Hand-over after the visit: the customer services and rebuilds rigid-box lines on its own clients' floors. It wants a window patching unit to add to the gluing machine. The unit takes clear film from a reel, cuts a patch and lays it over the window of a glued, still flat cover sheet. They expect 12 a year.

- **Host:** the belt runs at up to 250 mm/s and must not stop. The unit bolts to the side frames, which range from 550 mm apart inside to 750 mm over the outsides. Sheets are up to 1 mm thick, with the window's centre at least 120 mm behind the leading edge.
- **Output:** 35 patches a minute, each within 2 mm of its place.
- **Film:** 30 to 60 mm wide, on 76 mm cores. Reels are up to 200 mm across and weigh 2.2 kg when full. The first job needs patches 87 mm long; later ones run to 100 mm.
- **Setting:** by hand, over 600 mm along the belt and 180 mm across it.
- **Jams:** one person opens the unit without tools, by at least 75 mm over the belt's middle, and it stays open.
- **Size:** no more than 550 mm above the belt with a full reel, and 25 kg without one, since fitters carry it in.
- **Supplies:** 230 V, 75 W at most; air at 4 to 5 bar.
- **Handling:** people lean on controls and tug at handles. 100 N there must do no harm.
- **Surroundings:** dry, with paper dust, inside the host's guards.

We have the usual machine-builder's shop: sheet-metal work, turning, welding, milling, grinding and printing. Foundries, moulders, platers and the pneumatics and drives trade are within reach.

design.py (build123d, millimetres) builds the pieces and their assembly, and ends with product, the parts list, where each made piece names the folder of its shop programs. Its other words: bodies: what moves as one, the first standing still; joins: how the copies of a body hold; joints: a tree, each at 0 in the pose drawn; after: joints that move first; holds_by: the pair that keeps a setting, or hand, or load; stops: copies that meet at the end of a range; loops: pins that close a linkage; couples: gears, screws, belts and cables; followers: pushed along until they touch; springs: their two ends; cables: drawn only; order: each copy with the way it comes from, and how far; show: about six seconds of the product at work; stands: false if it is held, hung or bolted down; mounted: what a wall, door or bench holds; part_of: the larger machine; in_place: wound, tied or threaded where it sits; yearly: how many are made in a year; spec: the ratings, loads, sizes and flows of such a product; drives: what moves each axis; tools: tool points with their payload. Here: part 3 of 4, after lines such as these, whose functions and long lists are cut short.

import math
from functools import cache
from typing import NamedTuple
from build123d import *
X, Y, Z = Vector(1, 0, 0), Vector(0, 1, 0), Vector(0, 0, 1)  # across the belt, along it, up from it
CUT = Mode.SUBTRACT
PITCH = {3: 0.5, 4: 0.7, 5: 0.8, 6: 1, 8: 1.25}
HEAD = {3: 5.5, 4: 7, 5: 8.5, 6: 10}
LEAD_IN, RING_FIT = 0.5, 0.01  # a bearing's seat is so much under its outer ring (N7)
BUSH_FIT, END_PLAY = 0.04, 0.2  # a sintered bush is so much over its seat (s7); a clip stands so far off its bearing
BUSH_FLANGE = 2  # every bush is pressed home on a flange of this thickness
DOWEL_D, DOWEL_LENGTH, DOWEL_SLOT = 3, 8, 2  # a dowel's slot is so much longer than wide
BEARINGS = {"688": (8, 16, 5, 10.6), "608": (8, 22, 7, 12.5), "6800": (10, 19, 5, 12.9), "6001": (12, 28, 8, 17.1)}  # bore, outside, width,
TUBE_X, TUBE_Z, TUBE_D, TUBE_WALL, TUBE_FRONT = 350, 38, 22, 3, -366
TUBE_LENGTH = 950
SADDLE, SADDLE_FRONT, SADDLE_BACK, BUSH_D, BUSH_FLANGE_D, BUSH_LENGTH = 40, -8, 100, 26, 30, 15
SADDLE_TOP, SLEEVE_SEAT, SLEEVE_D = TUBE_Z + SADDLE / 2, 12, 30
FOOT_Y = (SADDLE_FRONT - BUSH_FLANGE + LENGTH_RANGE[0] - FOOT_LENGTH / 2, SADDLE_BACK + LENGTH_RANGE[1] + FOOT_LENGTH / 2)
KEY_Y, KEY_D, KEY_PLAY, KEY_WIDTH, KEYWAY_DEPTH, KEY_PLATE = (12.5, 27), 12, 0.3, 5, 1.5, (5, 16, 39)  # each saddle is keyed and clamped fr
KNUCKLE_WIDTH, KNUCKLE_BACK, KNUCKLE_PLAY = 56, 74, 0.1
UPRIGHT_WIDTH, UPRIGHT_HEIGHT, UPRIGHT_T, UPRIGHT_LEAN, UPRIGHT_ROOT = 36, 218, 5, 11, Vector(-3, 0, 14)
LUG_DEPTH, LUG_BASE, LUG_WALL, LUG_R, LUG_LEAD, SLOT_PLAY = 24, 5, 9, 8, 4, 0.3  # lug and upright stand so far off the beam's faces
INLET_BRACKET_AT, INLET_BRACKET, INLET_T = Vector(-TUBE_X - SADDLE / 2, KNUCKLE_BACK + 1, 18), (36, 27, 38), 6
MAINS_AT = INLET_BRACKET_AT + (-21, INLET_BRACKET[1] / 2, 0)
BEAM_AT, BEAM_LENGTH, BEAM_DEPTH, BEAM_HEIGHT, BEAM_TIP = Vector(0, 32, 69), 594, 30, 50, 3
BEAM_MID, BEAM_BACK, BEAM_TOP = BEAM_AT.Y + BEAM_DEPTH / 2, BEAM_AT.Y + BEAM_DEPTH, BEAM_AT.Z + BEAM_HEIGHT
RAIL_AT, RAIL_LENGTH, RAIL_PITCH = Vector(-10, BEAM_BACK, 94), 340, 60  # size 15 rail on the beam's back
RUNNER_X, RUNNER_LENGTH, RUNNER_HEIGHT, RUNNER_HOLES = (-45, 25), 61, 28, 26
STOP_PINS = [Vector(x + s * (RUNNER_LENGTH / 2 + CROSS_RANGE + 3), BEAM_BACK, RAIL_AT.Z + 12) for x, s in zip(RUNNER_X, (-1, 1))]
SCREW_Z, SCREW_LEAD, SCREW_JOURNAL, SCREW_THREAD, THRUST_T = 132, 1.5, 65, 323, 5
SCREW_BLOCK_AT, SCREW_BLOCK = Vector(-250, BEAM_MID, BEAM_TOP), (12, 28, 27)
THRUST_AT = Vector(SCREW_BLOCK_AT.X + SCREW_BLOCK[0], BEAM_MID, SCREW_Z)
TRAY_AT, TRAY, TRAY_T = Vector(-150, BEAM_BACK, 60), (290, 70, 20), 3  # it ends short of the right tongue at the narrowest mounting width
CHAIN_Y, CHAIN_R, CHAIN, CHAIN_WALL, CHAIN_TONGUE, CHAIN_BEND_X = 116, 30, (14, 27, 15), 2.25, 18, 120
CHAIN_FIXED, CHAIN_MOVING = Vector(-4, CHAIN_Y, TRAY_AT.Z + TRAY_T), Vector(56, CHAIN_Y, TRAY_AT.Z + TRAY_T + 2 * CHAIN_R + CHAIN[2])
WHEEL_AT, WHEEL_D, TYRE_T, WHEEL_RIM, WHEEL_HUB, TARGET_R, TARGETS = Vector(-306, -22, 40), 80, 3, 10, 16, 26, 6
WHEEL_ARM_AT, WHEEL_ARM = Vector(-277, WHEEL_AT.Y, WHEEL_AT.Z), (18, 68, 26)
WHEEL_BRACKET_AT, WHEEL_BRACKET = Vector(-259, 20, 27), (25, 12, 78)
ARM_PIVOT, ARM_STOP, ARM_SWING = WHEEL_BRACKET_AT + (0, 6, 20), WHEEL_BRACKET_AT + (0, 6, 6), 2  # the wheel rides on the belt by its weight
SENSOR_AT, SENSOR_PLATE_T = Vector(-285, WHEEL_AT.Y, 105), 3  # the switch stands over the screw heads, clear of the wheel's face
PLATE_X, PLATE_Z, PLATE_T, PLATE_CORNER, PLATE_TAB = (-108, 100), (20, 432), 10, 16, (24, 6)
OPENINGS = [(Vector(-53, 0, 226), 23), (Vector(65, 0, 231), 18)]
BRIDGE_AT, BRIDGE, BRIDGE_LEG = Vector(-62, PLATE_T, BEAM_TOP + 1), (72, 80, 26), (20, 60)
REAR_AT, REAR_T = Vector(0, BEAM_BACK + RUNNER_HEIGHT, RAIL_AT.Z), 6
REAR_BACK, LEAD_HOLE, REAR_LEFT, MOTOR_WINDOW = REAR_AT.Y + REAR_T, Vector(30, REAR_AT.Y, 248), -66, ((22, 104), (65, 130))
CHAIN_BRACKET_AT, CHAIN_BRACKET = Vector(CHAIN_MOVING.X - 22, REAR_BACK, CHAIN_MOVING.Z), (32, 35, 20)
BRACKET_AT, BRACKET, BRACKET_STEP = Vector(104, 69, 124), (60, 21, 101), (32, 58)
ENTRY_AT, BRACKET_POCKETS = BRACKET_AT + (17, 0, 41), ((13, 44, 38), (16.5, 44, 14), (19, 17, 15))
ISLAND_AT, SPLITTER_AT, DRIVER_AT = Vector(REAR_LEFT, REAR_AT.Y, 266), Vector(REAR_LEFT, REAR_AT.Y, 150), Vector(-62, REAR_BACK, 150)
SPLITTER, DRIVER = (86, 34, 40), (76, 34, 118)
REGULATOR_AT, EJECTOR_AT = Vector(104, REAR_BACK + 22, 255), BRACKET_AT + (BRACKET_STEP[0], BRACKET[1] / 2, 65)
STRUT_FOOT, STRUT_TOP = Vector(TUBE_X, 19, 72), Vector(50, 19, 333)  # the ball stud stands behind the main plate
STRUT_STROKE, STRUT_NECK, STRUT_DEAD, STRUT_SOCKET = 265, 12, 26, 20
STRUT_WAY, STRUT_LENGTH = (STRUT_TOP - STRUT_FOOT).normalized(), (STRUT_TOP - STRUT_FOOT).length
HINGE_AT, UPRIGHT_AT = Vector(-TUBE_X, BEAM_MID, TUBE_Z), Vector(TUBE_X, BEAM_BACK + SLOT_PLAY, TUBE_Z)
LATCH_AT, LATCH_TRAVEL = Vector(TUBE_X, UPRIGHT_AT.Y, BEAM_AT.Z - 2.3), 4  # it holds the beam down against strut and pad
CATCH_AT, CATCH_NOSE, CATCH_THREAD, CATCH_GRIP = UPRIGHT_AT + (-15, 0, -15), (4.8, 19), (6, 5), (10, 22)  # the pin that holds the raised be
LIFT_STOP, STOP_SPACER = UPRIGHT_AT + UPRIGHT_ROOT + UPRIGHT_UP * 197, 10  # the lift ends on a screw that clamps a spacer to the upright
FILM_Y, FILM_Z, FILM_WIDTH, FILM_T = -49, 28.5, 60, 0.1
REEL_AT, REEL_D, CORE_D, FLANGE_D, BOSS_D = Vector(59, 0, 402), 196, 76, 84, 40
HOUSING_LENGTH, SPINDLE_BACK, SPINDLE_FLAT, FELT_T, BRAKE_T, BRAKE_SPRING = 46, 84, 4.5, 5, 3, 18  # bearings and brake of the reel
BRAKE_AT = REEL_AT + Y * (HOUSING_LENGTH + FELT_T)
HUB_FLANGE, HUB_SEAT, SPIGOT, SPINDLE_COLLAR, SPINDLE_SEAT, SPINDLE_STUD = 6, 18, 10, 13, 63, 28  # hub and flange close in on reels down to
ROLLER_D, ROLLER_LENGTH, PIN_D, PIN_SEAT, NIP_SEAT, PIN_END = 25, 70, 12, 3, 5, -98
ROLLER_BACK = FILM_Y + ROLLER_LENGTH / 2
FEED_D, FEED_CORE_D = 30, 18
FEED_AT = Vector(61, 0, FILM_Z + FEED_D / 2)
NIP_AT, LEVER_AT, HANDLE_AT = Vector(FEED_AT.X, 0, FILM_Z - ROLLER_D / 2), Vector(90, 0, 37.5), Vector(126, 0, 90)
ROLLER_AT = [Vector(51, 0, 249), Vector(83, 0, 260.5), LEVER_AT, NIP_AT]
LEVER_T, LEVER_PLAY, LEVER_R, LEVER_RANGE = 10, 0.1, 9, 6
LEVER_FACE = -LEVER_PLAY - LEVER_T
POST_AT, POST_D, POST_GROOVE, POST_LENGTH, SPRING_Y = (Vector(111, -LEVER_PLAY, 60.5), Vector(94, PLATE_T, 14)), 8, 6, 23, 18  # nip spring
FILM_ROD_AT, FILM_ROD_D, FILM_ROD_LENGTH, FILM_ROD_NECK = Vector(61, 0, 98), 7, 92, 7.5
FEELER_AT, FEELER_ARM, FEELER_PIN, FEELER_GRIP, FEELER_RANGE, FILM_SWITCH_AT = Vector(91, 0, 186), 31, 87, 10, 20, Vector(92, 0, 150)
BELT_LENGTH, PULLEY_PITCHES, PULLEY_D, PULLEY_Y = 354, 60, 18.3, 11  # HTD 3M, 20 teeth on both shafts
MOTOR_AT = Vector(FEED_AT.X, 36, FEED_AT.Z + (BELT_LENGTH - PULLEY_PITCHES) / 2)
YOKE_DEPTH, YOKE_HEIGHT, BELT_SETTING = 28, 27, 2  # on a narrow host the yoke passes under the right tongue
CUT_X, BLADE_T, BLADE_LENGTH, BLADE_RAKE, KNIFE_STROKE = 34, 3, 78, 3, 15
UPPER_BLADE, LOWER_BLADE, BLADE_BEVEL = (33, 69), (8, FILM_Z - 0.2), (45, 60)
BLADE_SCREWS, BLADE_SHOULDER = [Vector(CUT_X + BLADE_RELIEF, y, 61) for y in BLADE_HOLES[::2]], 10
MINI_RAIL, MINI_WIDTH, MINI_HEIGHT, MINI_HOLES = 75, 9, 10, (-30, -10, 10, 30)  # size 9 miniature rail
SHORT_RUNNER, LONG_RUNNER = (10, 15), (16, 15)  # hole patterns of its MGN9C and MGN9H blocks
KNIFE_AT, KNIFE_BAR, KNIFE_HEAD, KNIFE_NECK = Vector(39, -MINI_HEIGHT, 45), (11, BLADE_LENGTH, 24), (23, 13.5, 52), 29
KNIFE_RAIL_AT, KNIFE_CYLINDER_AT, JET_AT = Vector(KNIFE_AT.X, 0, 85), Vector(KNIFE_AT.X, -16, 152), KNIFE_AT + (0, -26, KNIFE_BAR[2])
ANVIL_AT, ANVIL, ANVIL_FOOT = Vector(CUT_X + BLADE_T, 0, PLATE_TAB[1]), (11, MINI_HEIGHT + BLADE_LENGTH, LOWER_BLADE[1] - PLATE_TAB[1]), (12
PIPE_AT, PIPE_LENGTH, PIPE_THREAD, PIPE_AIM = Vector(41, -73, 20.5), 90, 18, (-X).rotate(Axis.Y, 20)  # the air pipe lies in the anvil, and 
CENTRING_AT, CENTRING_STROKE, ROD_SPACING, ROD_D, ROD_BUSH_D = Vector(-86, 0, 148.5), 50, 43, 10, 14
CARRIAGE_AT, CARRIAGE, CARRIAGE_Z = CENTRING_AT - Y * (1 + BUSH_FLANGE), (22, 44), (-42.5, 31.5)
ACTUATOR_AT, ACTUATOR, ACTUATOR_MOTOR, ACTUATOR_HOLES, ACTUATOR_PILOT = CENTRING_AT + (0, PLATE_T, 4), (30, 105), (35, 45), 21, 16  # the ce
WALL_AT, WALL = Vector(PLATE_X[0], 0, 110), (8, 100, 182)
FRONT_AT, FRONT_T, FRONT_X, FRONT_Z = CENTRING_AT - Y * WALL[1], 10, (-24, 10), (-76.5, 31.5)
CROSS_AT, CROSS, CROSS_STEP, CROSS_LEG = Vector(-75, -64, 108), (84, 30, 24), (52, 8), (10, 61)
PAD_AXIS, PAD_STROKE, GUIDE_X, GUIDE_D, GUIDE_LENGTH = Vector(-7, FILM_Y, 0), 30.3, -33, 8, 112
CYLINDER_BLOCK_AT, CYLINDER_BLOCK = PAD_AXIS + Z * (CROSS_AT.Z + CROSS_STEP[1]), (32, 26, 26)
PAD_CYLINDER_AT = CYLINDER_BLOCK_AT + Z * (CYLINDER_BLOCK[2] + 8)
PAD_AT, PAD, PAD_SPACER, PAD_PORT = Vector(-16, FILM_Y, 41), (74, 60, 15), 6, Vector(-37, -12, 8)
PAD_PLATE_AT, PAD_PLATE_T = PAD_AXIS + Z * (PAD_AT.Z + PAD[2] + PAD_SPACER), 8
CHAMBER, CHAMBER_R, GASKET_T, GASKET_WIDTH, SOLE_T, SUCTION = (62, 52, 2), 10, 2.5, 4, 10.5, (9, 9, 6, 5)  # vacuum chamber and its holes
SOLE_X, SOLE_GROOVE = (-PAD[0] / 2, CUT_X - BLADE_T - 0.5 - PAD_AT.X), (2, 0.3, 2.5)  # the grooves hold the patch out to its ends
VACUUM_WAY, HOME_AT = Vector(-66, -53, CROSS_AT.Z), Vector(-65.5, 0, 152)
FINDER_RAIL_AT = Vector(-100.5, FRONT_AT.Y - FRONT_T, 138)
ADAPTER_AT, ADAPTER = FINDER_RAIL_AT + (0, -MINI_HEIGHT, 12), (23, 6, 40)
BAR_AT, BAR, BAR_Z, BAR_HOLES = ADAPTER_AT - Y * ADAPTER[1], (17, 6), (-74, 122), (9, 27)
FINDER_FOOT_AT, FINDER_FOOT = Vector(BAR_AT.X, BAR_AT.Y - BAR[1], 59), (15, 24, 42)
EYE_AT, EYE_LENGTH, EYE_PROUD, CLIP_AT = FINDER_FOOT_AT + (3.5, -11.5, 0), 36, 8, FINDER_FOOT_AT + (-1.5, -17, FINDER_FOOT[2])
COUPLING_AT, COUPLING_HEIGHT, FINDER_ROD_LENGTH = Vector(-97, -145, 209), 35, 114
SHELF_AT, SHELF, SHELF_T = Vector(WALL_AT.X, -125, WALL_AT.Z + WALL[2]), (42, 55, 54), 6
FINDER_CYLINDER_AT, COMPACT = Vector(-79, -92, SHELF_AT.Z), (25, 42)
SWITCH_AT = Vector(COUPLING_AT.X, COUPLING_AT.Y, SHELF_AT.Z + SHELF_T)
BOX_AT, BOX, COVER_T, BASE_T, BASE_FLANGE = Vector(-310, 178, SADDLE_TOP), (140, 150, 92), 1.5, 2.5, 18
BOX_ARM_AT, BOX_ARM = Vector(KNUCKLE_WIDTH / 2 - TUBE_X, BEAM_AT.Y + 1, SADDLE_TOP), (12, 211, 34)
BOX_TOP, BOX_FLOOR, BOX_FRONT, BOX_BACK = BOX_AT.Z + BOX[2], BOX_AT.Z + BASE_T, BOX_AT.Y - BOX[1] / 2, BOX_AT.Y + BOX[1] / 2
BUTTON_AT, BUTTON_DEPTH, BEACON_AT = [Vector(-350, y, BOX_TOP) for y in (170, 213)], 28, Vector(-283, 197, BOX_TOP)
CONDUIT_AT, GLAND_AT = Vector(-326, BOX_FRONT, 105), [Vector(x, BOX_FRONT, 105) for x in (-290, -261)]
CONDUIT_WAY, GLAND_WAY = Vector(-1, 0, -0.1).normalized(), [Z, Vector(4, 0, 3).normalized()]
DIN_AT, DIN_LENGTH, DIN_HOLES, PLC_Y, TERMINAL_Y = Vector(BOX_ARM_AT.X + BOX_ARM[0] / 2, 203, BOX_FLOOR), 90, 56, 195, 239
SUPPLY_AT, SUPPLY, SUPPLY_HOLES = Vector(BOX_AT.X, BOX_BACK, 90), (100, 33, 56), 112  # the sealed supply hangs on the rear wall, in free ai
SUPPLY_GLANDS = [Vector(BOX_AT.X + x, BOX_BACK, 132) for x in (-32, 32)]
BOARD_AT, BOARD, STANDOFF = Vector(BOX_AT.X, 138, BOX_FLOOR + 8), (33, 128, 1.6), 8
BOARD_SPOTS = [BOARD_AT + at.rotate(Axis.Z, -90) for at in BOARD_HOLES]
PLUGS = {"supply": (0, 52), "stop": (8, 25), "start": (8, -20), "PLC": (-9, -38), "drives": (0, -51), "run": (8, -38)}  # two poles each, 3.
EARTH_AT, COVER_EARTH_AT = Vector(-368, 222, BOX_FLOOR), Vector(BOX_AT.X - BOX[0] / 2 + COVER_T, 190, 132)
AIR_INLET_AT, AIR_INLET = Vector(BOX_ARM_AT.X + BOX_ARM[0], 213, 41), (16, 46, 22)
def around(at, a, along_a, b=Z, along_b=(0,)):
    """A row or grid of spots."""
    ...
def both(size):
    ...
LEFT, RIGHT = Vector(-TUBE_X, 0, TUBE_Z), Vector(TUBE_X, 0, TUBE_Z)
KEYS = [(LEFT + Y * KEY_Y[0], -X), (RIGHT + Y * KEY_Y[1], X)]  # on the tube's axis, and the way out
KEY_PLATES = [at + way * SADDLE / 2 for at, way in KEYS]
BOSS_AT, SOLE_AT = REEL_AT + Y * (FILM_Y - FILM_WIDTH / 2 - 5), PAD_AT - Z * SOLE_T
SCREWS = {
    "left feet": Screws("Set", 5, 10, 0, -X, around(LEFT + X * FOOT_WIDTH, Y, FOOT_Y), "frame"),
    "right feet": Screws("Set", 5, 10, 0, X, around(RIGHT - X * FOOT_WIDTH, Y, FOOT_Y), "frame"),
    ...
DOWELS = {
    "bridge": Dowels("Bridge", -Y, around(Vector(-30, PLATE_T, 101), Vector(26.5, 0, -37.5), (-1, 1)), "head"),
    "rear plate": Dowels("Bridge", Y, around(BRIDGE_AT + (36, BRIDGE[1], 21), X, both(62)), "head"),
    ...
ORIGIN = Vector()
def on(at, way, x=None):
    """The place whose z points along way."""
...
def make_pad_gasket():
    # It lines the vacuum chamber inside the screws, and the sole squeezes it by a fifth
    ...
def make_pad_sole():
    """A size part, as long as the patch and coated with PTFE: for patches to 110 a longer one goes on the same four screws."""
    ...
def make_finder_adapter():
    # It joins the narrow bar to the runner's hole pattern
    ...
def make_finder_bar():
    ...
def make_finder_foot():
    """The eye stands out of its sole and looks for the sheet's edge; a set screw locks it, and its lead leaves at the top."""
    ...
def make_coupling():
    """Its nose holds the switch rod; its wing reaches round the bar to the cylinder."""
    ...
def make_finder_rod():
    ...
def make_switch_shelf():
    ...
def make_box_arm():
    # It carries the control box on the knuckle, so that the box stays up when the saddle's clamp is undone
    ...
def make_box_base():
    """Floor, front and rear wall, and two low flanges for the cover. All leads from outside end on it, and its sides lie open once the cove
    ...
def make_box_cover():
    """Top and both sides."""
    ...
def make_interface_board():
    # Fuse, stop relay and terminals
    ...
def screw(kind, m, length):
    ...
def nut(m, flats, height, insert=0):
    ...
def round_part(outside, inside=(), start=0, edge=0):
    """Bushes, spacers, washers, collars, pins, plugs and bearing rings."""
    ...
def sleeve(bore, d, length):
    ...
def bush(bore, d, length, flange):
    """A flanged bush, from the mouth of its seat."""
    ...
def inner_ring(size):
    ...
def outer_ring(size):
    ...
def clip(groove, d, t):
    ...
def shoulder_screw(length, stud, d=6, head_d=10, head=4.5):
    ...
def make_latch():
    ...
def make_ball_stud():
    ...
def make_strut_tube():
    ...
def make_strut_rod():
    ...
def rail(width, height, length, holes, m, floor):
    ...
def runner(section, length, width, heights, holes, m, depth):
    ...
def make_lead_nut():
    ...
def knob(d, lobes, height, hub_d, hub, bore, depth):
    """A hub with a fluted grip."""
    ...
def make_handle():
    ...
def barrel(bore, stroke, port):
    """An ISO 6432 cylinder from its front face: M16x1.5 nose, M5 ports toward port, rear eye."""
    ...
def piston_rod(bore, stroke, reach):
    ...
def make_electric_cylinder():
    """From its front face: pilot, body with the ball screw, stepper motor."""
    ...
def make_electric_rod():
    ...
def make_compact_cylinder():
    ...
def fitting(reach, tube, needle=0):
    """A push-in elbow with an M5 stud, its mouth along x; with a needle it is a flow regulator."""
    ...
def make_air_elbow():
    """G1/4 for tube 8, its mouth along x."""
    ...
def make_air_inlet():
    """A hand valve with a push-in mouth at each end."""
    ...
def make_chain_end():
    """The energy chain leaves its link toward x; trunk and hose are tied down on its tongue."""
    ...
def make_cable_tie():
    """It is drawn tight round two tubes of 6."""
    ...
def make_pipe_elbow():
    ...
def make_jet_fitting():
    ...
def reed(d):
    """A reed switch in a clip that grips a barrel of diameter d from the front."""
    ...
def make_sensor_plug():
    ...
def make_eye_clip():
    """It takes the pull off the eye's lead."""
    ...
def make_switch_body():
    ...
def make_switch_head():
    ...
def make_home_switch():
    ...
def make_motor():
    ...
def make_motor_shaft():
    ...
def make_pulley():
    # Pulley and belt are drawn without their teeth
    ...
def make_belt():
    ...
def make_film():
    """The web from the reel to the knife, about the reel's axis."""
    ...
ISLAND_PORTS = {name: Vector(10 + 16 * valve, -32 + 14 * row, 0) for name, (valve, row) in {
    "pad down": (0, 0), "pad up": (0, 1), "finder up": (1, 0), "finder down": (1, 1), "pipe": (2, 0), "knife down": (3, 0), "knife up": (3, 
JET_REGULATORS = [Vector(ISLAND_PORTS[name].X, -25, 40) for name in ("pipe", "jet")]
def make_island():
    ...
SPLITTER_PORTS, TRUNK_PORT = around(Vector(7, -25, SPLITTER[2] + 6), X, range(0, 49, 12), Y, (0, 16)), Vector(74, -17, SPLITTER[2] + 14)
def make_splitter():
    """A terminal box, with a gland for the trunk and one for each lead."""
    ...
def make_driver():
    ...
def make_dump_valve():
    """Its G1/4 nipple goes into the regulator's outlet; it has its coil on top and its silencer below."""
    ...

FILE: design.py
def make_regulator():
    with BuildPart() as p:
        extrude(rectangle(Plane.XY.offset(-18), both(40), both(40), 4), 36)
        revolve(outline(Plane.XZ, [(0, -72), (19, -72, 10), (19, 0), (17, 18), (17, 44, 8), (0, 44)]), Axis.Z)
        block((-40, -10), (-22, -19), both(60))
        drill(13.2, [Y * 20], -Y, 10)  # G1/4 inlet
        drill(13.2, [-X * 20], X, 10)  # G1/4 outlet
        clear("regulator", REGULATOR_AT)
    return p.part


def make_ejector():
    with BuildPart() as p:
        extrude(rectangle(Plane.YZ, both(20), (0, 34), 2), 12, dir=-X)
        drill(6.1, around(Vector(-6, 0, 34), Y, both(10)), -Z, 3)
        clear("ejector", EJECTOR_AT)
    return p.part

def gland(m, lead):
    """An elbow gland, its mouth along x."""
    with BuildPart() as p:
        revolve(steps([(m, m - 6), (m + 2, m + 7)], start=6 - m, edge=1), Axis.Z)
        extrude(hexagon(Plane.XY, m + 3), 3.5)
        rod(m + 1, [Z * (m - 2)], X, m - 4)
        extrude(hexagon(Plane(Vector(m - 5, 0, m - 2), x_dir=Y, z_dir=X), m + 2), 9)
        drill(m - 5.5, [Z * (6 - m)], Z, 2 * m - 6)
        drill(lead + 0.2, [Z * (m - 2)], X, m + 4)
    return p.part


def make_small_gland():
    with BuildPart() as p:
        revolve(steps([(12, 15), (16.7, 15)], [(5.2, 30)], start=-8, edge=0), Axis.Z)
        extrude(hexagon(Plane.XY, 15), 3.5)
        drill(5.2, [ORIGIN], Z, 3.5)
    return p.part


def make_supply():
    width, depth, height = SUPPLY
    with BuildPart() as p:
        extrude(rectangle(Plane.XZ, both(width), both(height), 3), depth, dir=Y)
        block(both(SUPPLY_HOLES + 12), (0, 2), both(20))
        clear("supply", SUPPLY_AT)
    return p.part


def make_din_rail():
    """EN 60715, 35 x 7.5."""
    right = [(13.5, 0), (13.5, 6.5), (17.5, 6.5), (17.5, 7.5), (12.5, 7.5), (12.5, 1)]
    with BuildPart() as p:
        extrude(outline(Plane.XZ, right + [(-u, v) for u, v in right[::-1]]), DIN_LENGTH / 2, both=True)
        clear("din rail", DIN_AT)
    return p.part


PLC_SIDE, TERMINAL_SIDE = [(45, 3), (45, 43), (22.5, 43), (22.5, 61)], [(24, 3), (24, 36), (14, 47)]


def din_unit(width, side):
    """A housing that is hooked under the rail's lips; its wires enter at both sides."""
    right = [(17.5, 7.5), (17.5, 6.5), (16.9, 6.5), (17.5, 5), (17.5, 3), *side]
    with BuildPart() as p:
        extrude(outline(Plane.XZ, right + [(-u, v) for u, v in right[::-1]]), width / 2, both=True)
    return p.part


def make_standoff():
    with BuildPart() as p:
        extrude(hexagon(Plane.XY, 5.5), STANDOFF)
        rod(3, [ORIGIN], -Z, 4)
        drill(3, [Z * STANDOFF], -Z, 6)
    return p.part


def make_legend_plate():
    with BuildPart() as p:
        extrude(rectangle(Plane.XY, (-15, 30), both(30), 2), 1.5)
        extrude(rectangle(Plane.XY.offset(1.5), (16.5, 28.5), both(26)), -0.5, mode=CUT)
        drill(22.4, [ORIGIN], Z, 1.5)
    return p.part


def make_beacon_base():
    with BuildPart() as p:
        revolve(outline(Plane.XZ, [(0, 0), (36, 0), (36, 3), (28.5, 17, 20), (28, 28), (23, 28), (23, 22), (0, 22)]), Axis.Z)
        rod(20, [Vector(24, 0, 17)], X, 10)
        rod(14, [Vector(24, 0, 17)], X, 13)
        rod(11.6, [ORIGIN], -Z, 3)
        drill(9, [-Z * 3], Z, 15)
        clear("beacon", BEACON_AT, sunk=23)
    return p.part


def make_beacon_lens():
    with BuildPart() as p:
        revolve(outline(Plane.XZ, [(0, -5), (23, -5), (23, 0), (27.5, 0), (25, 22, 60), (18.5, 42, 6), (0, 43)]), Axis.Z)
        for z, radius in ((7, 27.1), (12, 26.5), (17, 25.8)):  # ribs
            with Locations(Z * z):
                Torus(radius - 0.6, 0.8)
    return p.part


def screws(piece):
    return [on(spot, -s.way) * screw(s.kind, s.m, s.length) for s in SCREWS.values() if s.piece == piece for spot in s.spots]


def dowels():
    pin = round_part([(DOWEL_D, DOWEL_LENGTH)], edge=0.3)
    return [on(spot + d.way * d.proud, -d.way) * pin for d in DOWELS.values() for spot in d.spots]


def copies(shape, places):
    return [place * shape for place in places]


# Where the repeated parts lie
ROLLER_SEATS = [on(at + Y * y, -Y) for at in ROLLER_AT for y in (ROLLER_BACK, ROLLER_BACK - ROLLER_LENGTH + BEARINGS["6800"][2])]
WHEEL_SEATS = [on(WHEEL_AT + X * x, X) for x in (0, WHEEL_HUB - BEARINGS["688"][2])]
FEED_SEATS = [on(FEED_AT + Y * y, Y) for y in (0, PLATE_T + YOKE_DEPTH - BEARINGS["608"][2])]
REEL_SEATS = [on(REEL_AT + Y * y, Y) for y in (0, HOUSING_LENGTH - BEARINGS["6001"][2])]
CENTRING_CYLINDER = on(ACTUATOR_AT, Y, Z)
FLOW_PORTS = [  # face, way out, mouth
    *((PAD_CYLINDER_AT + (10, 0, z), X, Z) for z in (8, 97)),
    *((KNIFE_CYLINDER_AT + (0, -9.5, z), -Y, mouth.normalized()) for z, mouth in ((8, Vector(3, 0, 4)), (57, X))),
    *((FINDER_CYLINDER_AT + (0, -COMPACT[0] / 2, -z), -Y, X) for z in (COMPACT[1] - 7, 9))]
VACUUM_PORT, AIR_PORT = (PAD_AT + PAD_PORT, -X, Z), (REGULATOR_AT + Y * 20, Y, -Z)
PAD_REEDS, KNIFE_REED = [PAD_CYLINDER_AT + Z * z for z in (38, 73)], KNIFE_CYLINDER_AT + Z * 33
GLANDS = [*((at, -Y, way) for at, way in zip(GLAND_AT, GLAND_WAY)), (ENTRY_AT, -Y, Z)]
CONDUIT_PORT, PLUG_WAY = (CONDUIT_AT, -Y, CONDUIT_WAY), Vector(0.5, 0.87, 0).normalized()
PIPE_PORT = Vector(PIPE_AT.X, PLATE_T, PIPE_AT.Z), Y, -X
SENSOR_FACE = SENSOR_AT - Z * 30
FEELER_PIN_AT = FEELER_AT + FEELER_WAY * FEELER_ARM - Y * 7.8
TIES = [(body, Vector(at), Vector(way).normalized()) for body, at, way in (
    ("head", (-47, -30, 288), (3, -1, 3)), ("carriage", (2, -42, 288), (4, -0.5, -3)), ("carriage", (24, -42, 220), (-1, -0.5, -4)), ("head", (68, -26, 213), (-1, -3, -3)))]
FILM_FRONT = FILM_Y - FILM_WIDTH / 2

if __name__ == "__main__":
    tube, foot, roller, collar = make_tube(), make_foot(), make_roller(), sleeve(6.02, 12, 8)
    button = round_part([(22, BUTTON_DEPTH + 1.5), (28, 7), (22, 1.5)], start=-BUTTON_DEPTH, edge=1)
    assembly = Compound(children=[
        *copies(tube, [on((at.X, TUBE_FRONT, at.Z), Y, way) for at, way in KEYS]),  # Tube
        *copies(round_part([(TUBE_D - 2 * TUBE_WALL + 0.08, 12)]), [on(at + Y * y, Y) for at in (LEFT, RIGHT) for y in (TUBE_FRONT, TUBE_FRONT + TUBE_LENGTH - 12)]),  # Tube plug
        *copies(foot, [Location(at + Y * y, (0, 0, turn)) for at, turn in ((LEFT, 0), (RIGHT, 180)) for y in FOOT_Y]),  # Foot
        Location(LEFT + Y * SADDLE_FRONT) * make_front_saddle(),  # Front saddle-1
        Location(LEFT + Y * KNUCKLE_BACK) * make_rear_saddle(),  # Rear saddle-1
        Location(INLET_BRACKET_AT) * make_inlet_bracket(),  # Inlet bracket-1
        on(LEFT + Y * (BEAM_AT.Y - SLEEVE_SEAT), Y) * make_hinge_sleeve(),  # Hinge sleeve-1
        Location(HINGE_AT) * make_knuckle(),  # Knuckle-1
        Location(RIGHT + Y * SADDLE_FRONT) * make_right_saddle(),  # Right saddle-1
        *copies(bush(TUBE_D + 0.1, BUSH_D, BUSH_LENGTH, BUSH_FLANGE_D), [on(RIGHT + Y * SADDLE_FRONT, Y), on(UPRIGHT_AT, -Y), on(LEFT + Y * SADDLE_FRONT, Y)]),  # Saddle bush
        *copies(make_saddle_key(), [on(at + way * (TUBE_D / 2 - KEYWAY_DEPTH), way, Z) for at, way in KEYS]),  # Saddle key
        *copies(make_key_plate(), [Location(at, (0, 0, turn)) for at, turn in zip(KEY_PLATES, (180, 0))]),  # Key plate
        Location(UPRIGHT_AT) * make_upright(),  # Upright-1
        on(LATCH_AT, Y) * make_latch(),  # Latch-1
        on(LATCH_AT, Y) * round_part([(4, LATCH_TRAVEL + 21), (10, 6), (18, 8)], start=-LATCH_TRAVEL, edge=0.4),  # Latch pin-1
        on(CATCH_AT, Y) * round_part([CATCH_NOSE, CATCH_THREAD, CATCH_GRIP], start=-CATCH_NOSE[1] - CATCH_THREAD[1], edge=0.5),  # Catch pin-1
        Location((TUBE_X, BEAM_AT.Y, SADDLE_TOP)) * make_strut_lug(),  # Strut lug-1
        on(STRUT_FOOT, STRUT_WAY, Y.cross(STRUT_WAY)) * make_strut_tube(),  # Strut tube-1
        on(STRUT_TOP, STRUT_WAY, Y.cross(STRUT_WAY)) * make_strut_rod(),  # Strut rod-1
        on((STRUT_TOP.X, PLATE_T, STRUT_TOP.Z), Y) * make_ball_stud(),  # Ball stud-1
        *copies(shoulder_screw(8, 8), [on((TUBE_X, BEAM_AT.Y - LUG_WALL, STRUT_FOOT.Z), -Y), on(FEELER_AT, -Y)]),  # Shoulder screw
        on(LIFT_STOP, -Y) * sleeve(6.4, HEAD[6], STOP_SPACER),  # Stop spacer-1

        Location(BEAM_AT) * make_beam(),  # Beam-1
        Location((-TUBE_X, BEAM_MID, SADDLE_TOP)) * make_left_tongue(),  # Left tongue-1
        Location((TUBE_X, BEAM_MID, SADDLE_TOP), (0, 0, 180)) * make_right_tongue(),  # Right tongue-1
        on(RAIL_AT, Y) * rail(15, 15, RAIL_LENGTH, [q.X - RAIL_AT.X for q in SCREWS["rail"].spots], 4, 9.7),  # Cross rail-1
        *copies(runner((15, 15), RUNNER_LENGTH, 34, (4.3, RUNNER_HEIGHT), (RUNNER_HOLES, RUNNER_HOLES), 4, 5), [on((x, BEAM_BACK, RAIL_AT.Z), Y) for x in RUNNER_X]),  # Cross runner
        *copies(round_part([(6, 20)], edge=0.6), [on(at - Y * 10, Y) for at in STOP_PINS]),  # Stop pin
        Location(SCREW_BLOCK_AT) * make_screw_block(),  # Screw block-1
        on((SCREW_BLOCK_AT.X, BEAM_MID, SCREW_Z), X) * bush(6.04, 10, SCREW_BLOCK[0], 14),  # Screw bush-1
        on(THRUST_AT, X) * sleeve(6.2, 14, THRUST_T - 1.5),  # Thrust bearing-1
        on(THRUST_AT + X * (THRUST_T - 1.45), X) * sleeve(6, 13.8, 1.45),  # Thrust washer-1
        on(THRUST_AT + X * THRUST_T, X) * round_part([(6, SCREW_JOURNAL), (8, SCREW_THREAD)], start=-SCREW_JOURNAL),  # Cross screw-1
        on((BRIDGE_AT.X, BEAM_MID, SCREW_Z), X) * make_lead_nut(),  # Cross nut-1
        on((SCREW_BLOCK_AT.X - BUSH_FLANGE - 0.05, BEAM_MID, SCREW_Z), -X) * collar,  # Set collar-1
        on((SCREW_BLOCK_AT.X - 36, BEAM_MID, SCREW_Z), -X) * knob(22, 12, 10, 14, 6, 6.02, 12),  # Cross knob-1
        Location(TRAY_AT) * make_cable_tray(),  # Cable tray-1
        *copies(make_chain_end(), [Location(CHAIN_FIXED), on(CHAIN_MOVING, -Z)]),  # Chain end
        Location(CHAIN_BRACKET_AT) * make_chain_bracket(),  # Chain bracket-1

        Location(WHEEL_BRACKET_AT) * make_wheel_bracket(),  # Wheel bracket-1
        Location(WHEEL_ARM_AT) * make_wheel_arm(),  # Wheel arm-1
        *copies(shoulder_screw(WHEEL_BRACKET[0], 9.5), [on(at, X) for at in (ARM_PIVOT, ARM_STOP)]),  # Arm screw
        Location(SENSOR_AT) * make_sensor_plate(),  # Sensor plate-1
        on(WHEEL_AT, X, -Y) * make_wheel(),  # Wheel-1
        on(WHEEL_AT, X) * make_tyre(),  # Tyre-1
        on(WHEEL_AT, X) * make_wheel_axle(),  # Wheel axle-1
        *copies(inner_ring("688"), WHEEL_SEATS),  # Wheel bearing inner
        *copies(outer_ring("688"), WHEEL_SEATS),  # Wheel bearing outer
        *copies(clip(6, 12, 0.7), [on(WHEEL_AT - X * END_PLAY, -X, Z), on(FEED_AT + Y * (PLATE_T + YOKE_DEPTH + END_PLAY), Y, Z)]),  # Clip 6
        *copies(nut(6, 10, 5.2), [*(on(q, -X) for q in SCREWS["targets"].spots), on(WHEEL_ARM_AT + X * WHEEL_ARM[0], X),
                                  Location(PAD_PLATE_AT + Z * PAD_PLATE_T), Location((KNIFE_AT.X, KNIFE_CYLINDER_AT.Y, KNIFE_AT.Z + KNIFE_HEAD[2])), on(FILM_ROD_AT, -Y)]),  # Nut M6
        Location(SENSOR_FACE) * round_part([(18, 60), (12, 7)], edge=0.5),  # Wheel switch-1
        *copies(nut(18, 24, 4), [Location(SENSOR_AT + Z * z) for z in (-4, SENSOR_PLATE_T)]),  # Switch nut
        on(SENSOR_FACE + Z * 60, Z, PLUG_WAY) * make_sensor_plug(),  # Wheel switch plug-1

        Location() * make_main_plate(),  # Main plate-1
        Location(BRIDGE_AT) * make_bridge(),  # Bridge-1
        Location(REAR_AT) * make_rear_plate(),  # Rear plate-1
        Location(BRACKET_AT) * make_rear_bracket(),  # Rear bracket-1
        on((ENTRY_AT.X, REAR_BACK, ENTRY_AT.Z), Y) * round_part([(16, 14), (21, 3)], [(10.5, 17)], start=-14),  # Entry bush-1
        on(LEAD_HOLE, Y) * round_part([(23.4, 2), (22, REAR_T), (26, 2)], [(18, REAR_T + 4)], start=-2),  # Grommet-1
        Location(ISLAND_AT) * make_island(),  # Valve island-1
        *copies(round_part([(10, 8), (13, 10), (6, 4), (12, 8)], start=-8, edge=0.5), [Location(ISLAND_AT + at) for at in JET_REGULATORS]),  # Jet regulator
        Location(SPLITTER_AT) * make_splitter(),  # Splitter-1
        Location(DRIVER_AT) * make_driver(),  # Stepper driver-1
        Location(REGULATOR_AT) * make_regulator(),  # Filter regulator-1
        Location(REGULATOR_AT - X * 20) * make_dump_valve(),  # Dump valve-1
        on(*AIR_PORT) * make_air_elbow(),  # Air elbow-1
        Location(EJECTOR_AT) * make_ejector(),  # Ejector-1

        on(REEL_AT, Y) * make_reel_housing(),  # Reel housing-1
        *copies(inner_ring("6001"), REEL_SEATS),  # Reel bearing inner
        *copies(outer_ring("6001"), REEL_SEATS),  # Reel bearing outer
        on(REEL_AT, -Y) * make_spindle(),  # Spindle-1
        on(REEL_AT + Y * HOUSING_LENGTH, Y, -Z) * clip(9, 18.5, 1.1),  # Clip 9-1
        on(REEL_AT + Y * HOUSING_LENGTH, Y) * make_brake_felt(),  # Brake felt-1
        on(BRAKE_AT, Y) * make_brake_disc(),  # Brake disc-1
        on(BRAKE_AT + Y * BRAKE_T, Y) * make_brake_spring(),  # Brake spring-1
        on(BRAKE_AT + Y * (BRAKE_T + BRAKE_SPRING), Y) * sleeve(8.4, 16, 1.6),  # Brake washer-1
        on(BRAKE_AT + Y * (BRAKE_T + BRAKE_SPRING + 1.6), Y) * nut(8, 13, 6.8, 2.4),  # Brake nut-1
        on(REEL_AT - Y * SPINDLE_COLLAR, -Y) * make_reel_hub(),  # Reel hub-1
        on(REEL_AT + Y * FILM_FRONT, Y) * sleeve(CORE_D, REEL_D, FILM_WIDTH),  # Film reel-1
        on(BOSS_AT, -Y) * make_reel_flange(),  # Reel flange-1
        on(BOSS_AT, -Y) * make_flange_boss(),  # Flange boss-1
        on(BOSS_AT - Y * 10, -Y) * knob(37, 6, 12, 18, 17, 8, 26),  # Reel knob-1
        Location(REEL_AT + Y * FILM_Y) * make_film(),  # Film web-1

        *copies(make_roller_pin(), [on(at + Y * PIN_SEAT, -Y) for at in ROLLER_AT[:3]]),  # Roller pin
        on(NIP_AT + Y * (LEVER_FACE + NIP_SEAT), -Y) * make_nip_pin(),  # Nip pin-1
        *copies(roller, ROLLER_SEATS[::2]),  # Roller
        *copies(inner_ring("6800"), ROLLER_SEATS),  # Roller bearing inner
        *copies(outer_ring("6800"), ROLLER_SEATS),  # Roller bearing outer
        *copies(make_roller_collar(), [on(at + Y * (ROLLER_BACK - ROLLER_LENGTH), -Y, Z) for at in ROLLER_AT]),  # Roller collar
        Location(LEVER_AT - Y * LEVER_PLAY) * make_nip_lever(),  # Nip lever-1
        on(HANDLE_AT + Y * LEVER_FACE, -Y) * make_handle(),  # Handle-1
        on(LEVER_STOP + Y * 7, -Y) * round_part([(5, 16)], edge=0.5),  # Lever stop-1
        *copies(make_spring_post(), [on(at, Y) for at in POST_AT]),  # Spring post
        on(HOOKS[0], SPRING_WAY) * make_nip_spring(),  # Nip spring-1
        on(FILM_ROD_AT, -Y) * make_film_rod(),  # Film rod-1
        on(FEELER_AT - Y * 7.8, -Y, FEELER_WAY) * make_feeler_arm(),  # Feeler arm-1
        on(FEELER_PIN_AT, -Y) * round_part([(3, FEELER_PIN)], edge=0.3),  # Feeler pin-1
        on(FILM_SWITCH_AT - Y * 4, Y) * round_part([(8, 30)]),  # Film switch-1
        *copies(nut(8, 13, 4), [on(FILM_SWITCH_AT, -Y), on(LATCH_AT + Y * UPRIGHT_T, Y)]),  # Nut M8x1

        on(FEED_AT, -Y, Z) * make_feed_shaft(),  # Feed shaft-1
        on(FEED_AT + Y * ROLLER_BACK, -Y) * make_feed_sleeve(),  # Feed sleeve-1
        *copies(inner_ring("608"), FEED_SEATS),  # Feed bearing inner
        *copies(outer_ring("608"), FEED_SEATS),  # Feed bearing outer
        Location(FEED_AT + Y * PLATE_T) * make_feed_yoke(),  # Feed yoke-1
        Location(MOTOR_AT) * make_motor_mount(),  # Motor mount-1
        Location(MOTOR_AT) * make_motor(),  # Motor-1
        on(MOTOR_AT, Y, Z) * make_motor_shaft(),  # Motor shaft-1
        *copies(make_pulley(), [on((at.X, PULLEY_Y, at.Z), Y, Z) for at in (FEED_AT, MOTOR_AT)]),  # Pulley
        Location(FEED_AT + Y * (PULLEY_Y + 1.5)) * make_belt(),  # Belt-1

        *copies(rail(MINI_WIDTH, 6.5, MINI_RAIL, MINI_HOLES, 3, 3), [on(at, -Y, Z) for at in (KNIFE_RAIL_AT, FINDER_RAIL_AT)]),  # Mini rail
        on(KNIFE_RAIL_AT, -Y, Z) * runner((MINI_WIDTH, 6.5), 29, 20, (2, MINI_HEIGHT), SHORT_RUNNER, 3, 3),  # Knife runner-1
        Location(KNIFE_AT) * make_knife_bar(),  # Knife bar-1
        on((CUT_X, FILM_Y, UPPER_BLADE[0]), -X, -Y) * make_upper_blade(),  # Upper blade-1
        *copies(make_blade_spring(), [on((CUT_X - BLADE_T, at.Y, at.Z), -X) for at in BLADE_SCREWS]),  # Blade spring
        *copies(shoulder_screw(BLADE_SHOULDER, 6, d=4, head_d=7, head=2.5), [on(at, -X) for at in BLADE_SCREWS]),  # Blade screw
        on((CUT_X, FILM_Y, LOWER_BLADE[1]), X, -Y) * make_lower_blade(),  # Lower blade-1
        Location(ANVIL_AT) * make_anvil(),  # Anvil-1
        on(PIPE_AT, Y, PIPE_AIM) * make_air_pipe(),  # Air pipe-1
        on(*PIPE_PORT) * make_pipe_elbow(),  # Pipe elbow-1
        Location(JET_AT) * make_jet_fitting(),  # Jet fitting-1
        Location(KNIFE_CYLINDER_AT) * barrel(12, KNIFE_STROKE, -Y),  # Knife cylinder-1
        Location(KNIFE_CYLINDER_AT) * piston_rod(12, KNIFE_STROKE, 65),  # Knife piston-1
        on(SCREWS["knife cylinder"].spots[0] + Y * 12, Y) * sleeve(6.4, 12, 10),  # Cylinder spacer-1
        Location(KNIFE_REED) * reed(13.3),  # Knife reed-1

        Location(WALL_AT) * make_wall(),  # Wall-1
        Location(FRONT_AT) * make_front_plate(),  # Front plate-1
        *copies(round_part([(ROD_D, PLATE_T + WALL[1] + FRONT_T)], edge=LEAD_IN), [on(at, -Y) for at in around(CENTRING_AT + Y * PLATE_T, Z, both(ROD_SPACING))]),  # Centring rod
        Location(CARRIAGE_AT) * make_carriage(),  # Carriage-1
        *copies(bush(ROD_D + 0.04, ROD_BUSH_D, 16, 18), [on(at + Y * y, way) for at in around(CARRIAGE_AT, Z, both(ROD_SPACING)) for y, way in ((0, -Y), (-CARRIAGE[1], Y))]),  # Carriage bush
        CENTRING_CYLINDER * make_electric_cylinder(),  # Centring cylinder-1
        CENTRING_CYLINDER * make_electric_rod(),  # Centring piston-1
        Location(HOME_AT) * make_home_switch(),  # Home switch-1
        Location(CROSS_AT) * make_cross_bracket(),  # Cross bracket-1

        on((GUIDE_X, FILM_Y, CROSS_AT.Z + CROSS[2]), -Z) * bush(GUIDE_D + 0.04, 12, 20, 16),  # Guide bush-1
        Location(CYLINDER_BLOCK_AT) * make_cylinder_block(),  # Cylinder block-1
        on(SCREWS["tube post"].spots[0], -X) * sleeve(4.3, 11, 20),  # Tube post-1
        *copies(nut(16, 24, 8), [Location(PAD_CYLINDER_AT - Z * 8), *(on(at + Y * BASE_T, Y) for at in GLAND_AT)]),  # Nut M16
        Location(PAD_CYLINDER_AT) * barrel(16, 50, X),  # Pad cylinder-1
        Location(PAD_CYLINDER_AT) * piston_rod(16, 50, PAD_CYLINDER_AT.Z - PAD_PLATE_AT.Z),  # Pad piston-1
        *copies(reed(17.3), [Location(at) for at in PAD_REEDS]),  # Pad reed
        *copies(fitting(11, 6, needle=10), [on(*port) for port in FLOW_PORTS[:2]]),  # Flow regulator
        *copies(fitting(11, 4, needle=10), [on(*port) for port in FLOW_PORTS[2:]]),  # Small flow regulator
        on(*VACUUM_PORT) * fitting(13, 6),  # Elbow-1
        *copies(make_cable_tie(), [on(at, way, way.cross(Y)) for _, at, way in TIES]),  # Cable tie
        Location(PAD_PLATE_AT) * make_pad_plate(),  # Pad plate-1
        Location((GUIDE_X, FILM_Y, PAD_PLATE_AT.Z)) * round_part([(GUIDE_D, GUIDE_LENGTH)], edge=LEAD_IN),  # Guide rod-1
        *copies(sleeve(5.3, 12, PAD_SPACER), [on(at - Z * PAD_PLATE_T, -Z) for at in SCREWS["pad"].spots]),  # Pad spacer
        Location(PAD_AT) * make_pad(),  # Pad-1
        Location(PAD_AT + Z * (CHAMBER[2] - GASKET_T)) * make_pad_gasket(),  # Pad gasket-1
        Location(SOLE_AT) * make_pad_sole(),  # Pad sole-1

        on(ADAPTER_AT + Y * MINI_HEIGHT, -Y, Z) * runner((MINI_WIDTH, 6.5), 40, 20, (2, MINI_HEIGHT), LONG_RUNNER, 3, 3),  # Finder runner-1
        Location(ADAPTER_AT) * make_finder_adapter(),  # Finder adapter-1
        Location(BAR_AT) * make_finder_bar(),  # Finder bar-1
        Location(FINDER_FOOT_AT) * make_finder_foot(),  # Finder foot-1
        Location(EYE_AT) * round_part([(3.5, 3), (5, EYE_LENGTH - 3)], start=-EYE_PROUD, edge=0.5),  # Finder eye-1
        Location(CLIP_AT) * make_eye_clip(),  # Eye clip-1
        Location(COUPLING_AT) * make_coupling(),  # Coupling-1
        Location(SWITCH_AT - Z * (1 + FINDER_ROD_LENGTH)) * make_finder_rod(),  # Finder rod-1
        *copies(collar, [Location(COUPLING_AT + Z * z) for z in (-8, COUPLING_HEIGHT)]),  # Set collar
        Location(SHELF_AT) * make_switch_shelf(),  # Switch shelf-1
        Location(FINDER_CYLINDER_AT) * make_compact_cylinder(),  # Finder cylinder-1
        Location(FINDER_CYLINDER_AT) * round_part([(5, 9), (6, 37), (11.9, 5)], start=-57),  # Finder piston-1
        Location(SWITCH_AT) * make_switch_body(),  # Limit switch-1
        Location(SWITCH_AT) * make_switch_head(),  # Limit switch head-1
        Location(SWITCH_AT) * round_part([(6, 10)], start=-1, edge=0.5),  # Limit switch plunger-1

        Location(BOX_ARM_AT) * make_box_arm(),  # Box arm-1
        Location(BOX_AT) * make_box_base(),  # Box base-1
        Location(BOX_AT + Z * BOX[2]) * make_box_cover(),  # Box cover-1
        Location(DIN_AT) * make_din_rail(),  # DIN rail-1
        Location((DIN_AT.X, PLC_Y, DIN_AT.Z)) * din_unit(70, PLC_SIDE),  # PLC-1
        Location((DIN_AT.X, TERMINAL_Y, DIN_AT.Z)) * din_unit(16, TERMINAL_SIDE),  # Mains terminal-1
        Location(SUPPLY_AT) * make_supply(),  # Power supply-1
        *copies(make_small_gland(), [on(at, Y) for at in SUPPLY_GLANDS]),  # Small gland
        *copies(nut(12, 18, 6), [on(at - Y * BASE_T, -Y) for at in SUPPLY_GLANDS]),  # Nut M12
        *copies(make_standoff(), [Location(at - Z * STANDOFF) for at in BOARD_SPOTS]),  # Standoff
        Location(BOARD_AT, (0, 0, -90)) * make_interface_board(),  # Interface board-1
        *copies(sleeve(4.3, 9, 1), [Location(EARTH_AT), on(COVER_EARTH_AT, X)]),  # Earth lug
        *copies(make_legend_plate(), [Location(at) for at in BUTTON_AT]),  # Legend plate
        Location(BUTTON_AT[0]) * button,  # Start button-1
        Location(BUTTON_AT[1]) * button,  # Stop button-1
        *copies(sleeve(22, 28, 6), [on(at - Z * COVER_T, -Z) for at in BUTTON_AT]),  # Button nut
        Location(BEACON_AT) * make_beacon_base(),  # Beacon base-1
        Location(BEACON_AT + Z * 28) * make_beacon_lens(),  # Beacon lens-1
        *copies(nut(4, 7, 3.2), [*(on(at - Z * SCREWS["beacon"].grip, -Z) for at in SCREWS["beacon"].spots), on(COVER_EARTH_AT + X, X)]),  # Nut M4
        *copies(gland(16, 10), [on(*port) for port in GLANDS]),  # Gland
        on(*CONDUIT_PORT) * gland(20, 16),  # Conduit elbow-1
        on(CONDUIT_AT + Y * BASE_T, Y) * nut(20, 30, 10),  # Nut M20-1
        Location(MAINS_AT) * round_part([(26, 14), (20, 24)], [(14, 24), (16.2, 14)], start=-14, edge=0.5),  # Mains plug-1
        Location(AIR_INLET_AT) * make_air_inlet(),  # Air inlet-1

        *dowels(),  # Dowel
        *screws("Button screw M3x6"),  # Button screw M3x6
        *screws("Button screw M4x5"),  # Button screw M4x5
        *screws("Button screw M4x8"),  # Button screw M4x8
        *screws("Button screw M4x12"),  # Button screw M4x12
        *screws("Button screw M5x12"),  # Button screw M5x12
        *screws("Button screw M5x16"),  # Button screw M5x16
        *screws("Button screw M5x20"),  # Button screw M5x20
        *screws("Cap screw M3x5"),  # Cap screw M3x5
        *screws("Cap screw M3x8"),  # Cap screw M3x8
        *screws("Cap screw M3x10"),  # Cap screw M3x10
        *screws("Cap screw M3x12"),  # Cap screw M3x12
        *screws("Cap screw M3x16"),  # Cap screw M3x16
        *screws("Cap screw M3x20"),  # Cap screw M3x20
        *screws("Cap screw M3x25"),  # Cap screw M3x25
        *screws("Cap screw M4x6"),  # Cap screw M4x6
        *screws("Cap screw M4x8"),  # Cap screw M4x8
        *screws("Cap screw M4x10"),  # Cap screw M4x10
        *screws("Cap screw M4x12"),  # Cap screw M4x12
        *screws("Cap screw M4x16"),  # Cap screw M4x16
        *screws("Cap screw M4x20"),  # Cap screw M4x20
        *screws("Cap screw M4x25"),  # Cap screw M4x25
        *screws("Cap screw M4x30"),  # Cap screw M4x30
        *screws("Cap screw M4x35"),  # Cap screw M4x35
        *screws("Cap screw M5x16"),  # Cap screw M5x16
        *screws("Cap screw M5x20"),  # Cap screw M5x20
        *screws("Cap screw M5x35"),  # Cap screw M5x35
        *screws("Cap screw M6x12"),  # Cap screw M6x12
        *screws("Cap screw M6x16"),  # Cap screw M6x16
        *screws("Cap screw M6x20"),  # Cap screw M6x20
        *screws("Cap screw M6x30"),  # Cap screw M6x30
        *screws("Flat screw M3x5"),  # Flat screw M3x5
        *screws("Flat screw M3x10"),  # Flat screw M3x10
        *screws("Flat screw M3x16"),  # Flat screw M3x16
        *screws("Flat screw M4x12"),  # Flat screw M4x12
        *screws("Flat screw M5x16"),  # Flat screw M5x16
        *screws("Set screw M3x4"),  # Set screw M3x4
        *screws("Set screw M3x6"),  # Set screw M3x6
        *screws("Set screw M4x5"),  # Set screw M4x5
        *screws("Set screw M4x8"),  # Set screw M4x8
        *screws("Set screw M4x10"),  # Set screw M4x10
        *screws("Set screw M5x10"),  # Set screw M5x10
        *screws("Set screw M6x10"),  # Set screw M6x10
        *screws("Set screw M6x16"),  # Set screw M6x16
    ])


def each(piece, *numbers):
    return [f"{piece}-{n}" for n in numbers]


def first(*pieces):
    return [f"{piece}-1" for piece in pieces]


def screw_names(name):
    """The copies of a set of screws."""
    sets = list(SCREWS)
    before = sum(len(SCREWS[other].spots) for other in sets[:sets.index(name)] if SCREWS[other].piece == SCREWS[name].piece)
    return each(SCREWS[name].piece, *range(before + 1, before + 1 + len(SCREWS[name].spots)))


def dowel_names(name):
    before = 2 * list(DOWELS).index(name)
    return each("Dowel", before + 1, before + 2)


def put(names, way=None, travel=0):
    step = {"put": [name if name[0] == "@" or name.rpartition("-")[2].isdigit() else name + "-1" for name in ([names] if isinstance(names, str) else names)]}
    return step if way is None else {**step, "from": way, "travel": travel}


def fix(name, deep=0):
    return put(screw_names(name), -SCREWS[name].way, SCREWS[name].length + 10 + deep)


def pin(name):
    return put(dowel_names(name), DOWELS[name].way, DOWEL_LENGTH + 2)


def group(name, *steps):
    return {"group": name, "steps": list(steps)}


def bearing(kind, n, way, travel=15):
    return put([f"{kind} bearing inner-{n}", f"{kind} bearing outer-{n}"], way, travel)


def made(name, material, finish, **more):
    return {name: {"folder": name.lower().replace(" ", "_"), "material": material, "finish": finish, **more}}


def bought(names, what, finish=None, grams=None, threads=(), **more):
    facts = {"finish": finish, "grams": grams, "threads": list(threads), **more}
    return {name: {"bought": what, **{k: v for k, v in facts.items() if v}} for name in names.split(", ")}


def male(d, a, b, pitch=None):
    return {"male": True, "d": d, "pitch": pitch or PITCH[d], "from": Z * a, "to": Z * b}


def female(d, spots, way, depth, pitch=None):
    return [{"male": False, "d": d, "pitch": pitch or PITCH[d], "from": at, "to": at + way * depth} for at in spots]


def tapped_for(name, origin):
    s = SCREWS[name]
    return female(s.m, [at + s.way * s.grip - origin for at in s.spots], s.way, s.length - s.grip + 1.5 * PITCH[s.m])


def barrel_threads(bore, stroke, port):
    cap, length = (20, 55 + stroke) if bore == 16 else (19, 50 + stroke)
    return [male(16, 0, -17, 1.5), *female(5, around(port * cap / 2, Z, (8, length - 8)), -port, 5)]


def cable(d, finish, *points):
    """Points are (body, place) or (body, place, direction); where no direction is given the cable runs smoothly on."""
    places = [Vector(point[1]) for point in points]
    ways = [Vector(point[2]) if len(point) > 2 else (places[k + 1] - places[k]).normalized() + (places[k] - places[k - 1]).normalized() for k, point in enumerate(points)]
    return {"d": d, "finish": finish, "through": [[point[0], at, way.normalized()] for point, at, way in zip(points, places, ways)]}


def pair(d, finish, apart, *points):
    """Two leads side by side."""
    return [cable(d, finish, *((body, Vector(at) + apart * s, *way) for body, at, *way in points)) for s in both(1)]


def mouth(body, port, reach, length=19):
    """Where a tube or cable enters an elbow."""
    at, out, way = port
    return body, at + out * reach + way * length, -way


def leaving(point):
    return point[0], point[1], -point[2]


def valve(name):
    return "head", ISLAND_AT + ISLAND_PORTS[name], -Z


def socket(n):
    return "head", SPLITTER_AT + SPLITTER_PORTS[n], Z


def plug(name):
    return BOARD_AT + Vector(*PLUGS[name], BOARD[2]).rotate(Axis.Z, -90)


def terminal(side, y):
    """Where a wire enters the PLC, on its left or right side."""
    return Vector(DIN_AT.X + side * 45, PLC_Y + y, BOX_FLOOR + 34), X * -side


def driver(z):
    return "head", DRIVER_AT + (DRIVER[0], 19, z), X


def tied(n, across):
    body, at, way = TIES[n]
    return body, at + way.cross(Y).normalized() * across, way


def chain(y):
    """The way through the energy chain, so far behind its middle."""
    low, high = (Vector(end.X + CHAIN[0], CHAIN_Y + y, end.Z + s * CHAIN[2] / 2) for end, s in ((CHAIN_FIXED, 1), (CHAIN_MOVING, -1)))
    bend = Vector(CHAIN_BEND_X, low.Y, low.Z + CHAIN_R)
    return [("beam", low, X), ("head", bend - Z * CHAIN_R, X), ("head", bend + X * CHAIN_R, Z), ("head", bend + Z * CHAIN_R, -X), ("head", high, -X)]


def anchored(y):
    """The chain's way with the tongues at both its ends."""
    way, run = chain(y), X * (CHAIN[0] + CHAIN_TONGUE)
    return [("beam", way[0][1] - run, X), *way, ("head", way[-1][1] - run, -X)]


def opening(n, x, z):
    return [("head", OPENINGS[n][0] + (x, y, z), -Y) for y in (PLATE_T, 0)]


def head(*places):
    return [("head", at) for at in places]


def carriage(*places):
    """Places that move with the carriage."""
    return [("carriage", at) for at in places]


def inside(*points):
    return [("beam", *point) for point in points]


ALU, STEEL, STAINLESS, SHAFT = "aluminium 6061-T6", "free-cutting steel 11SMnPb30", "stainless steel 303", "hardened shaft steel"
STRUT = f"gas spring 6/15, stroke {STRUT_STROKE}, 130 N, damped to 0.1 m/s over its whole stroke in any position"
ELECTRIC = "electric cylinder, stroke 50: stepper motor 0.22 N m, 2 A, on a ball screw of lead 10"
G_QUARTER = 1.337  # the pitch of G1/4
SATIN, BLUE, BLACK, WHITE, GREY = "anodised aluminium", "#1565d8 plastic", "black plastic", "white plastic", "light grey plastic"
ROLLERS = ["upper roller", "second roller", "lower roller", "nip roller"]
BODIES = {
    "frame": [],
    "saddle": [*first("Front saddle", "Rear saddle", "Hinge sleeve", "Saddle key", "Key plate", "Inlet bracket", "Mains plug"), "Saddle bush-3"],
    "right saddle": [*first("Right saddle", "Upright", "Latch", "Strut lug", "Shoulder screw", "Stop spacer", "Catch pin"), *each("Saddle bush", 1, 2), "Saddle key-2", "Key plate-2", "Nut M8x1-2"],
    "latch": first("Latch pin"),
    "strut": first("Strut tube"),
    "strut rod": first("Strut rod"),
    "beam": [*first("Beam", "Knuckle", "Left tongue", "Right tongue", "Cross rail", "Screw block", "Screw bush", "Wheel bracket", "Sensor plate", "Wheel switch", "Wheel switch plug",
                    "Box arm", "Box base", "Box cover", "DIN rail", "PLC", "Power supply", "Interface board", "Start button", "Stop button", "Beacon base", "Beacon lens",
                    "Thrust bearing", "Cable tray", "Chain end", "Mains terminal", "Conduit elbow", "Nut M20", "Air inlet"),
             *each("Stop pin", 1, 2), *each("Switch nut", 1, 2), *each("Standoff", 1, 2, 3, 4), *each("Earth lug", 1, 2), *each("Legend plate", 1, 2), *each("Button nut", 1, 2),
             *each("Nut M4", 1, 2, 3), *each("Gland", 1, 2), *each("Nut M16", 2, 3), *each("Small gland", 1, 2), *each("Nut M12", 1, 2)],
    "wheel arm": [*first("Wheel arm", "Wheel axle", "Clip 6"), *each("Arm screw", 1, 2), *each("Wheel bearing inner", 1, 2), "Nut M6-7"],
    "cross screw": first("Cross screw", "Thrust washer", "Set collar", "Cross knob"),
    "wheel": [*first("Wheel", "Tyre"), *each("Wheel bearing outer", 1, 2), *each("Nut M6", *range(1, TARGETS + 1))],
    "head": [*first("Main plate", "Bridge", "Rear plate", "Rear bracket", "Entry bush", "Grommet", "Valve island", "Splitter", "Stepper driver", "Filter regulator", "Ejector", "Cross nut", "Ball stud",
                    "Reel housing", "Brake felt", "Film web", "Lever stop", "Film rod", "Film switch", "Nut M8x1", "Feed yoke", "Motor mount", "Motor", "Belt", "Lower blade",
                    "Anvil", "Knife cylinder", "Cylinder spacer", "Knife reed", "Wall", "Front plate", "Centring cylinder", "Home switch", "Switch shelf", "Finder cylinder",
                    "Limit switch", "Limit switch head", "Air pipe", "Pipe elbow", "Chain bracket", "Dump valve", "Air elbow"),
             *each("Cross runner", 1, 2), *each("Reel bearing outer", 1, 2), *each("Feed bearing outer", 1, 2), *each("Roller pin", 1, 2, 3), *each("Roller collar", 1, 2, 3),
             *each("Roller bearing inner", *range(1, 7)), *each("Mini rail", 1, 2), *each("Centring rod", 1, 2), *each("Small flow regulator", 1, 2, 3, 4), *each("Jet regulator", 1, 2),
             *each("Cable tie", 1, 4), "Spring post-2", "Shoulder screw-2", "Gland-3", "Nip spring-1", "Chain end-2", "Nut M6-10"],
    "reel": [*first("Spindle", "Clip 9", "Brake disc", "Brake spring", "Brake washer", "Brake nut", "Reel hub", "Film reel", "Reel flange", "Flange boss", "Reel knob"), *each("Reel bearing inner", 1, 2)],
    **{name: [f"Roller-{n + 1}", *each("Roller bearing outer", 2 * n + 1, 2 * n + 2)] for n, name in enumerate(ROLLERS)},
    "lever": [*first("Nip lever", "Nip pin", "Handle", "Spring post"), "Roller collar-4", *each("Roller bearing inner", 7, 8)],
    "feeler": first("Feeler arm", "Feeler pin"),
    "feed": [*first("Feed shaft", "Feed sleeve", "Pulley"), "Clip 6-2", *each("Feed bearing inner", 1, 2)],
    "rotor": ["Motor shaft-1", "Pulley-2"],
    "knife": [*first("Knife runner", "Knife bar", "Upper blade", "Jet fitting", "Knife piston"), *each("Blade spring", 1, 2), *each("Blade screw", 1, 2), "Nut M6-9"],
    "carriage": [*first("Carriage", "Centring piston", "Cross bracket", "Guide bush", "Cylinder block", "Tube post", "Nut M16", "Pad cylinder"),
                 *each("Carriage bush", 1, 2, 3, 4), *each("Pad reed", 1, 2), *each("Flow regulator", 1, 2), *each("Cable tie", 2, 3)],
    "pad": [*first("Pad piston", "Pad plate", "Guide rod", "Pad", "Pad gasket", "Pad sole", "Elbow"), *each("Pad spacer", 1, 2), "Nut M6-8"],
    "plunger": first("Limit switch plunger"),
    "finder": [*first("Finder runner", "Finder adapter", "Finder bar", "Finder foot", "Finder eye", "Eye clip", "Coupling", "Finder rod", "Finder piston"), *each("Set collar", 2, 3)],
}
STANDARDS = {"Cap": "ISO4762", "Button": "ISO7380", "Flat": "ISO10642", "Set": "ISO4026"}
PATCH = CUT_X - PAD_AT.X - SOLE_X[0]  # from the cut to the sole's far end
WHEEL_TURN = -360 / (math.pi * WHEEL_D)  # for each millimetre that the belt runs toward the front
TURNS = {joint: PATCH / (math.pi * d) * 360 for joint, d in (("feed", FEED_D), ("reel", REEL_D), *zip(ROLLERS, (-ROLLER_D, ROLLER_D, ROLLER_D)))}
UNLATCHED = {"latch": LATCH_TRAVEL}

product = {
    "name": "Window layer robot",
    "yearly": 12,
    "part_of": "gluing machine of a box line",
    "stands": False,
    "mounted": each("Foot", 1, 2, 3, 4),
    "pieces": {
        **made("Tube", "stainless steel 304", "stainless steel"),
        **{k: v for name in ("Foot", "Front saddle", "Rear saddle", "Knuckle", "Right saddle", "Beam", "Left tongue", "Right tongue", "Screw block", "Wheel bracket", "Wheel arm",
                             "Sensor plate", "Box arm", "Finder adapter", "Bridge", "Rear plate", "Rear bracket", "Reel housing", "Flange boss", "Roller", "Nip lever", "Feed yoke", "Motor mount", "Wall", "Front plate", "Carriage",
                             "Cross bracket", "Cylinder block", "Pad plate", "Pad", "Finder bar", "Finder foot", "Coupling", "Switch shelf",
                             "Inlet bracket", "Cable tray", "Chain bracket") for k, v in made(name, ALU, SATIN).items()},
        **{k: v for name in ("Wheel", "Knife bar", "Anvil") for k, v in made(name, ALU, "#18181c anodised aluminium").items()},
        **made("Main plate", ALU, SATIN, threads=female(6, [Vector(PIPE_AT.X, 0, PIPE_AT.Z), FILM_ROD_AT], Y, PLATE_T)),
        **made("Air pipe", "stainless steel 304", "stainless steel", threads=[male(6, PIPE_LENGTH - PIPE_THREAD, PIPE_LENGTH)]),
        **made("Pad sole", ALU, "#0f5a55 paint"),
        **made("Hinge sleeve", "phosphor bronze", "bronze"),
        **made("Saddle key", "phosphor bronze", "bronze"),
        **made("Key plate", "mild steel S235", "zinc steel"),
        **made("Upright", "structural steel S355", "zinc steel"),
        **made("Strut lug", "mild steel S235", "zinc steel"),
        **made("Feeler arm", "mild steel S235", "zinc steel"),
        **made("Brake disc", "stainless steel 304", "stainless steel"),
        **{k: v for name in ("Wheel axle", "Roller pin", "Nip pin", "Spring post") for k, v in made(name, STAINLESS, "stainless steel").items()},
        **{k: v for name in ("Spindle", "Feed shaft", "Finder rod") for k, v in made(name, "stainless steel 420", "stainless steel").items()},
        **made("Film rod", "alloy steel 42CrMo4", "nickel", threads=[male(6, 1 - PLATE_T, FILM_ROD_NECK - 1.5)]),
        **made("Roller collar", STEEL, "blackened steel"),
        **made("Upper blade", "tool steel O1", "steel"),
        **made("Lower blade", "tool steel O1", "steel"),
        **made("Reel hub", "acetal (POM)", WHITE),
        **made("Reel flange", "acetal (POM)", WHITE),
        **made("Tyre", "rubber NBR", "black rubber"),
        **made("Feed sleeve", "rubber NBR", "black rubber"),
        **made("Pad gasket", "rubber NBR", "black rubber"),
        **made("Brake felt", "felt", "grey felt"),
        **made("Brake spring", "spring steel", "steel"),
        **made("Nip spring", "spring steel", "steel"),
        **made("Blade spring", "spring steel", "steel"),
        **made("Box base", "steel DC01", "#d5dade paint"),
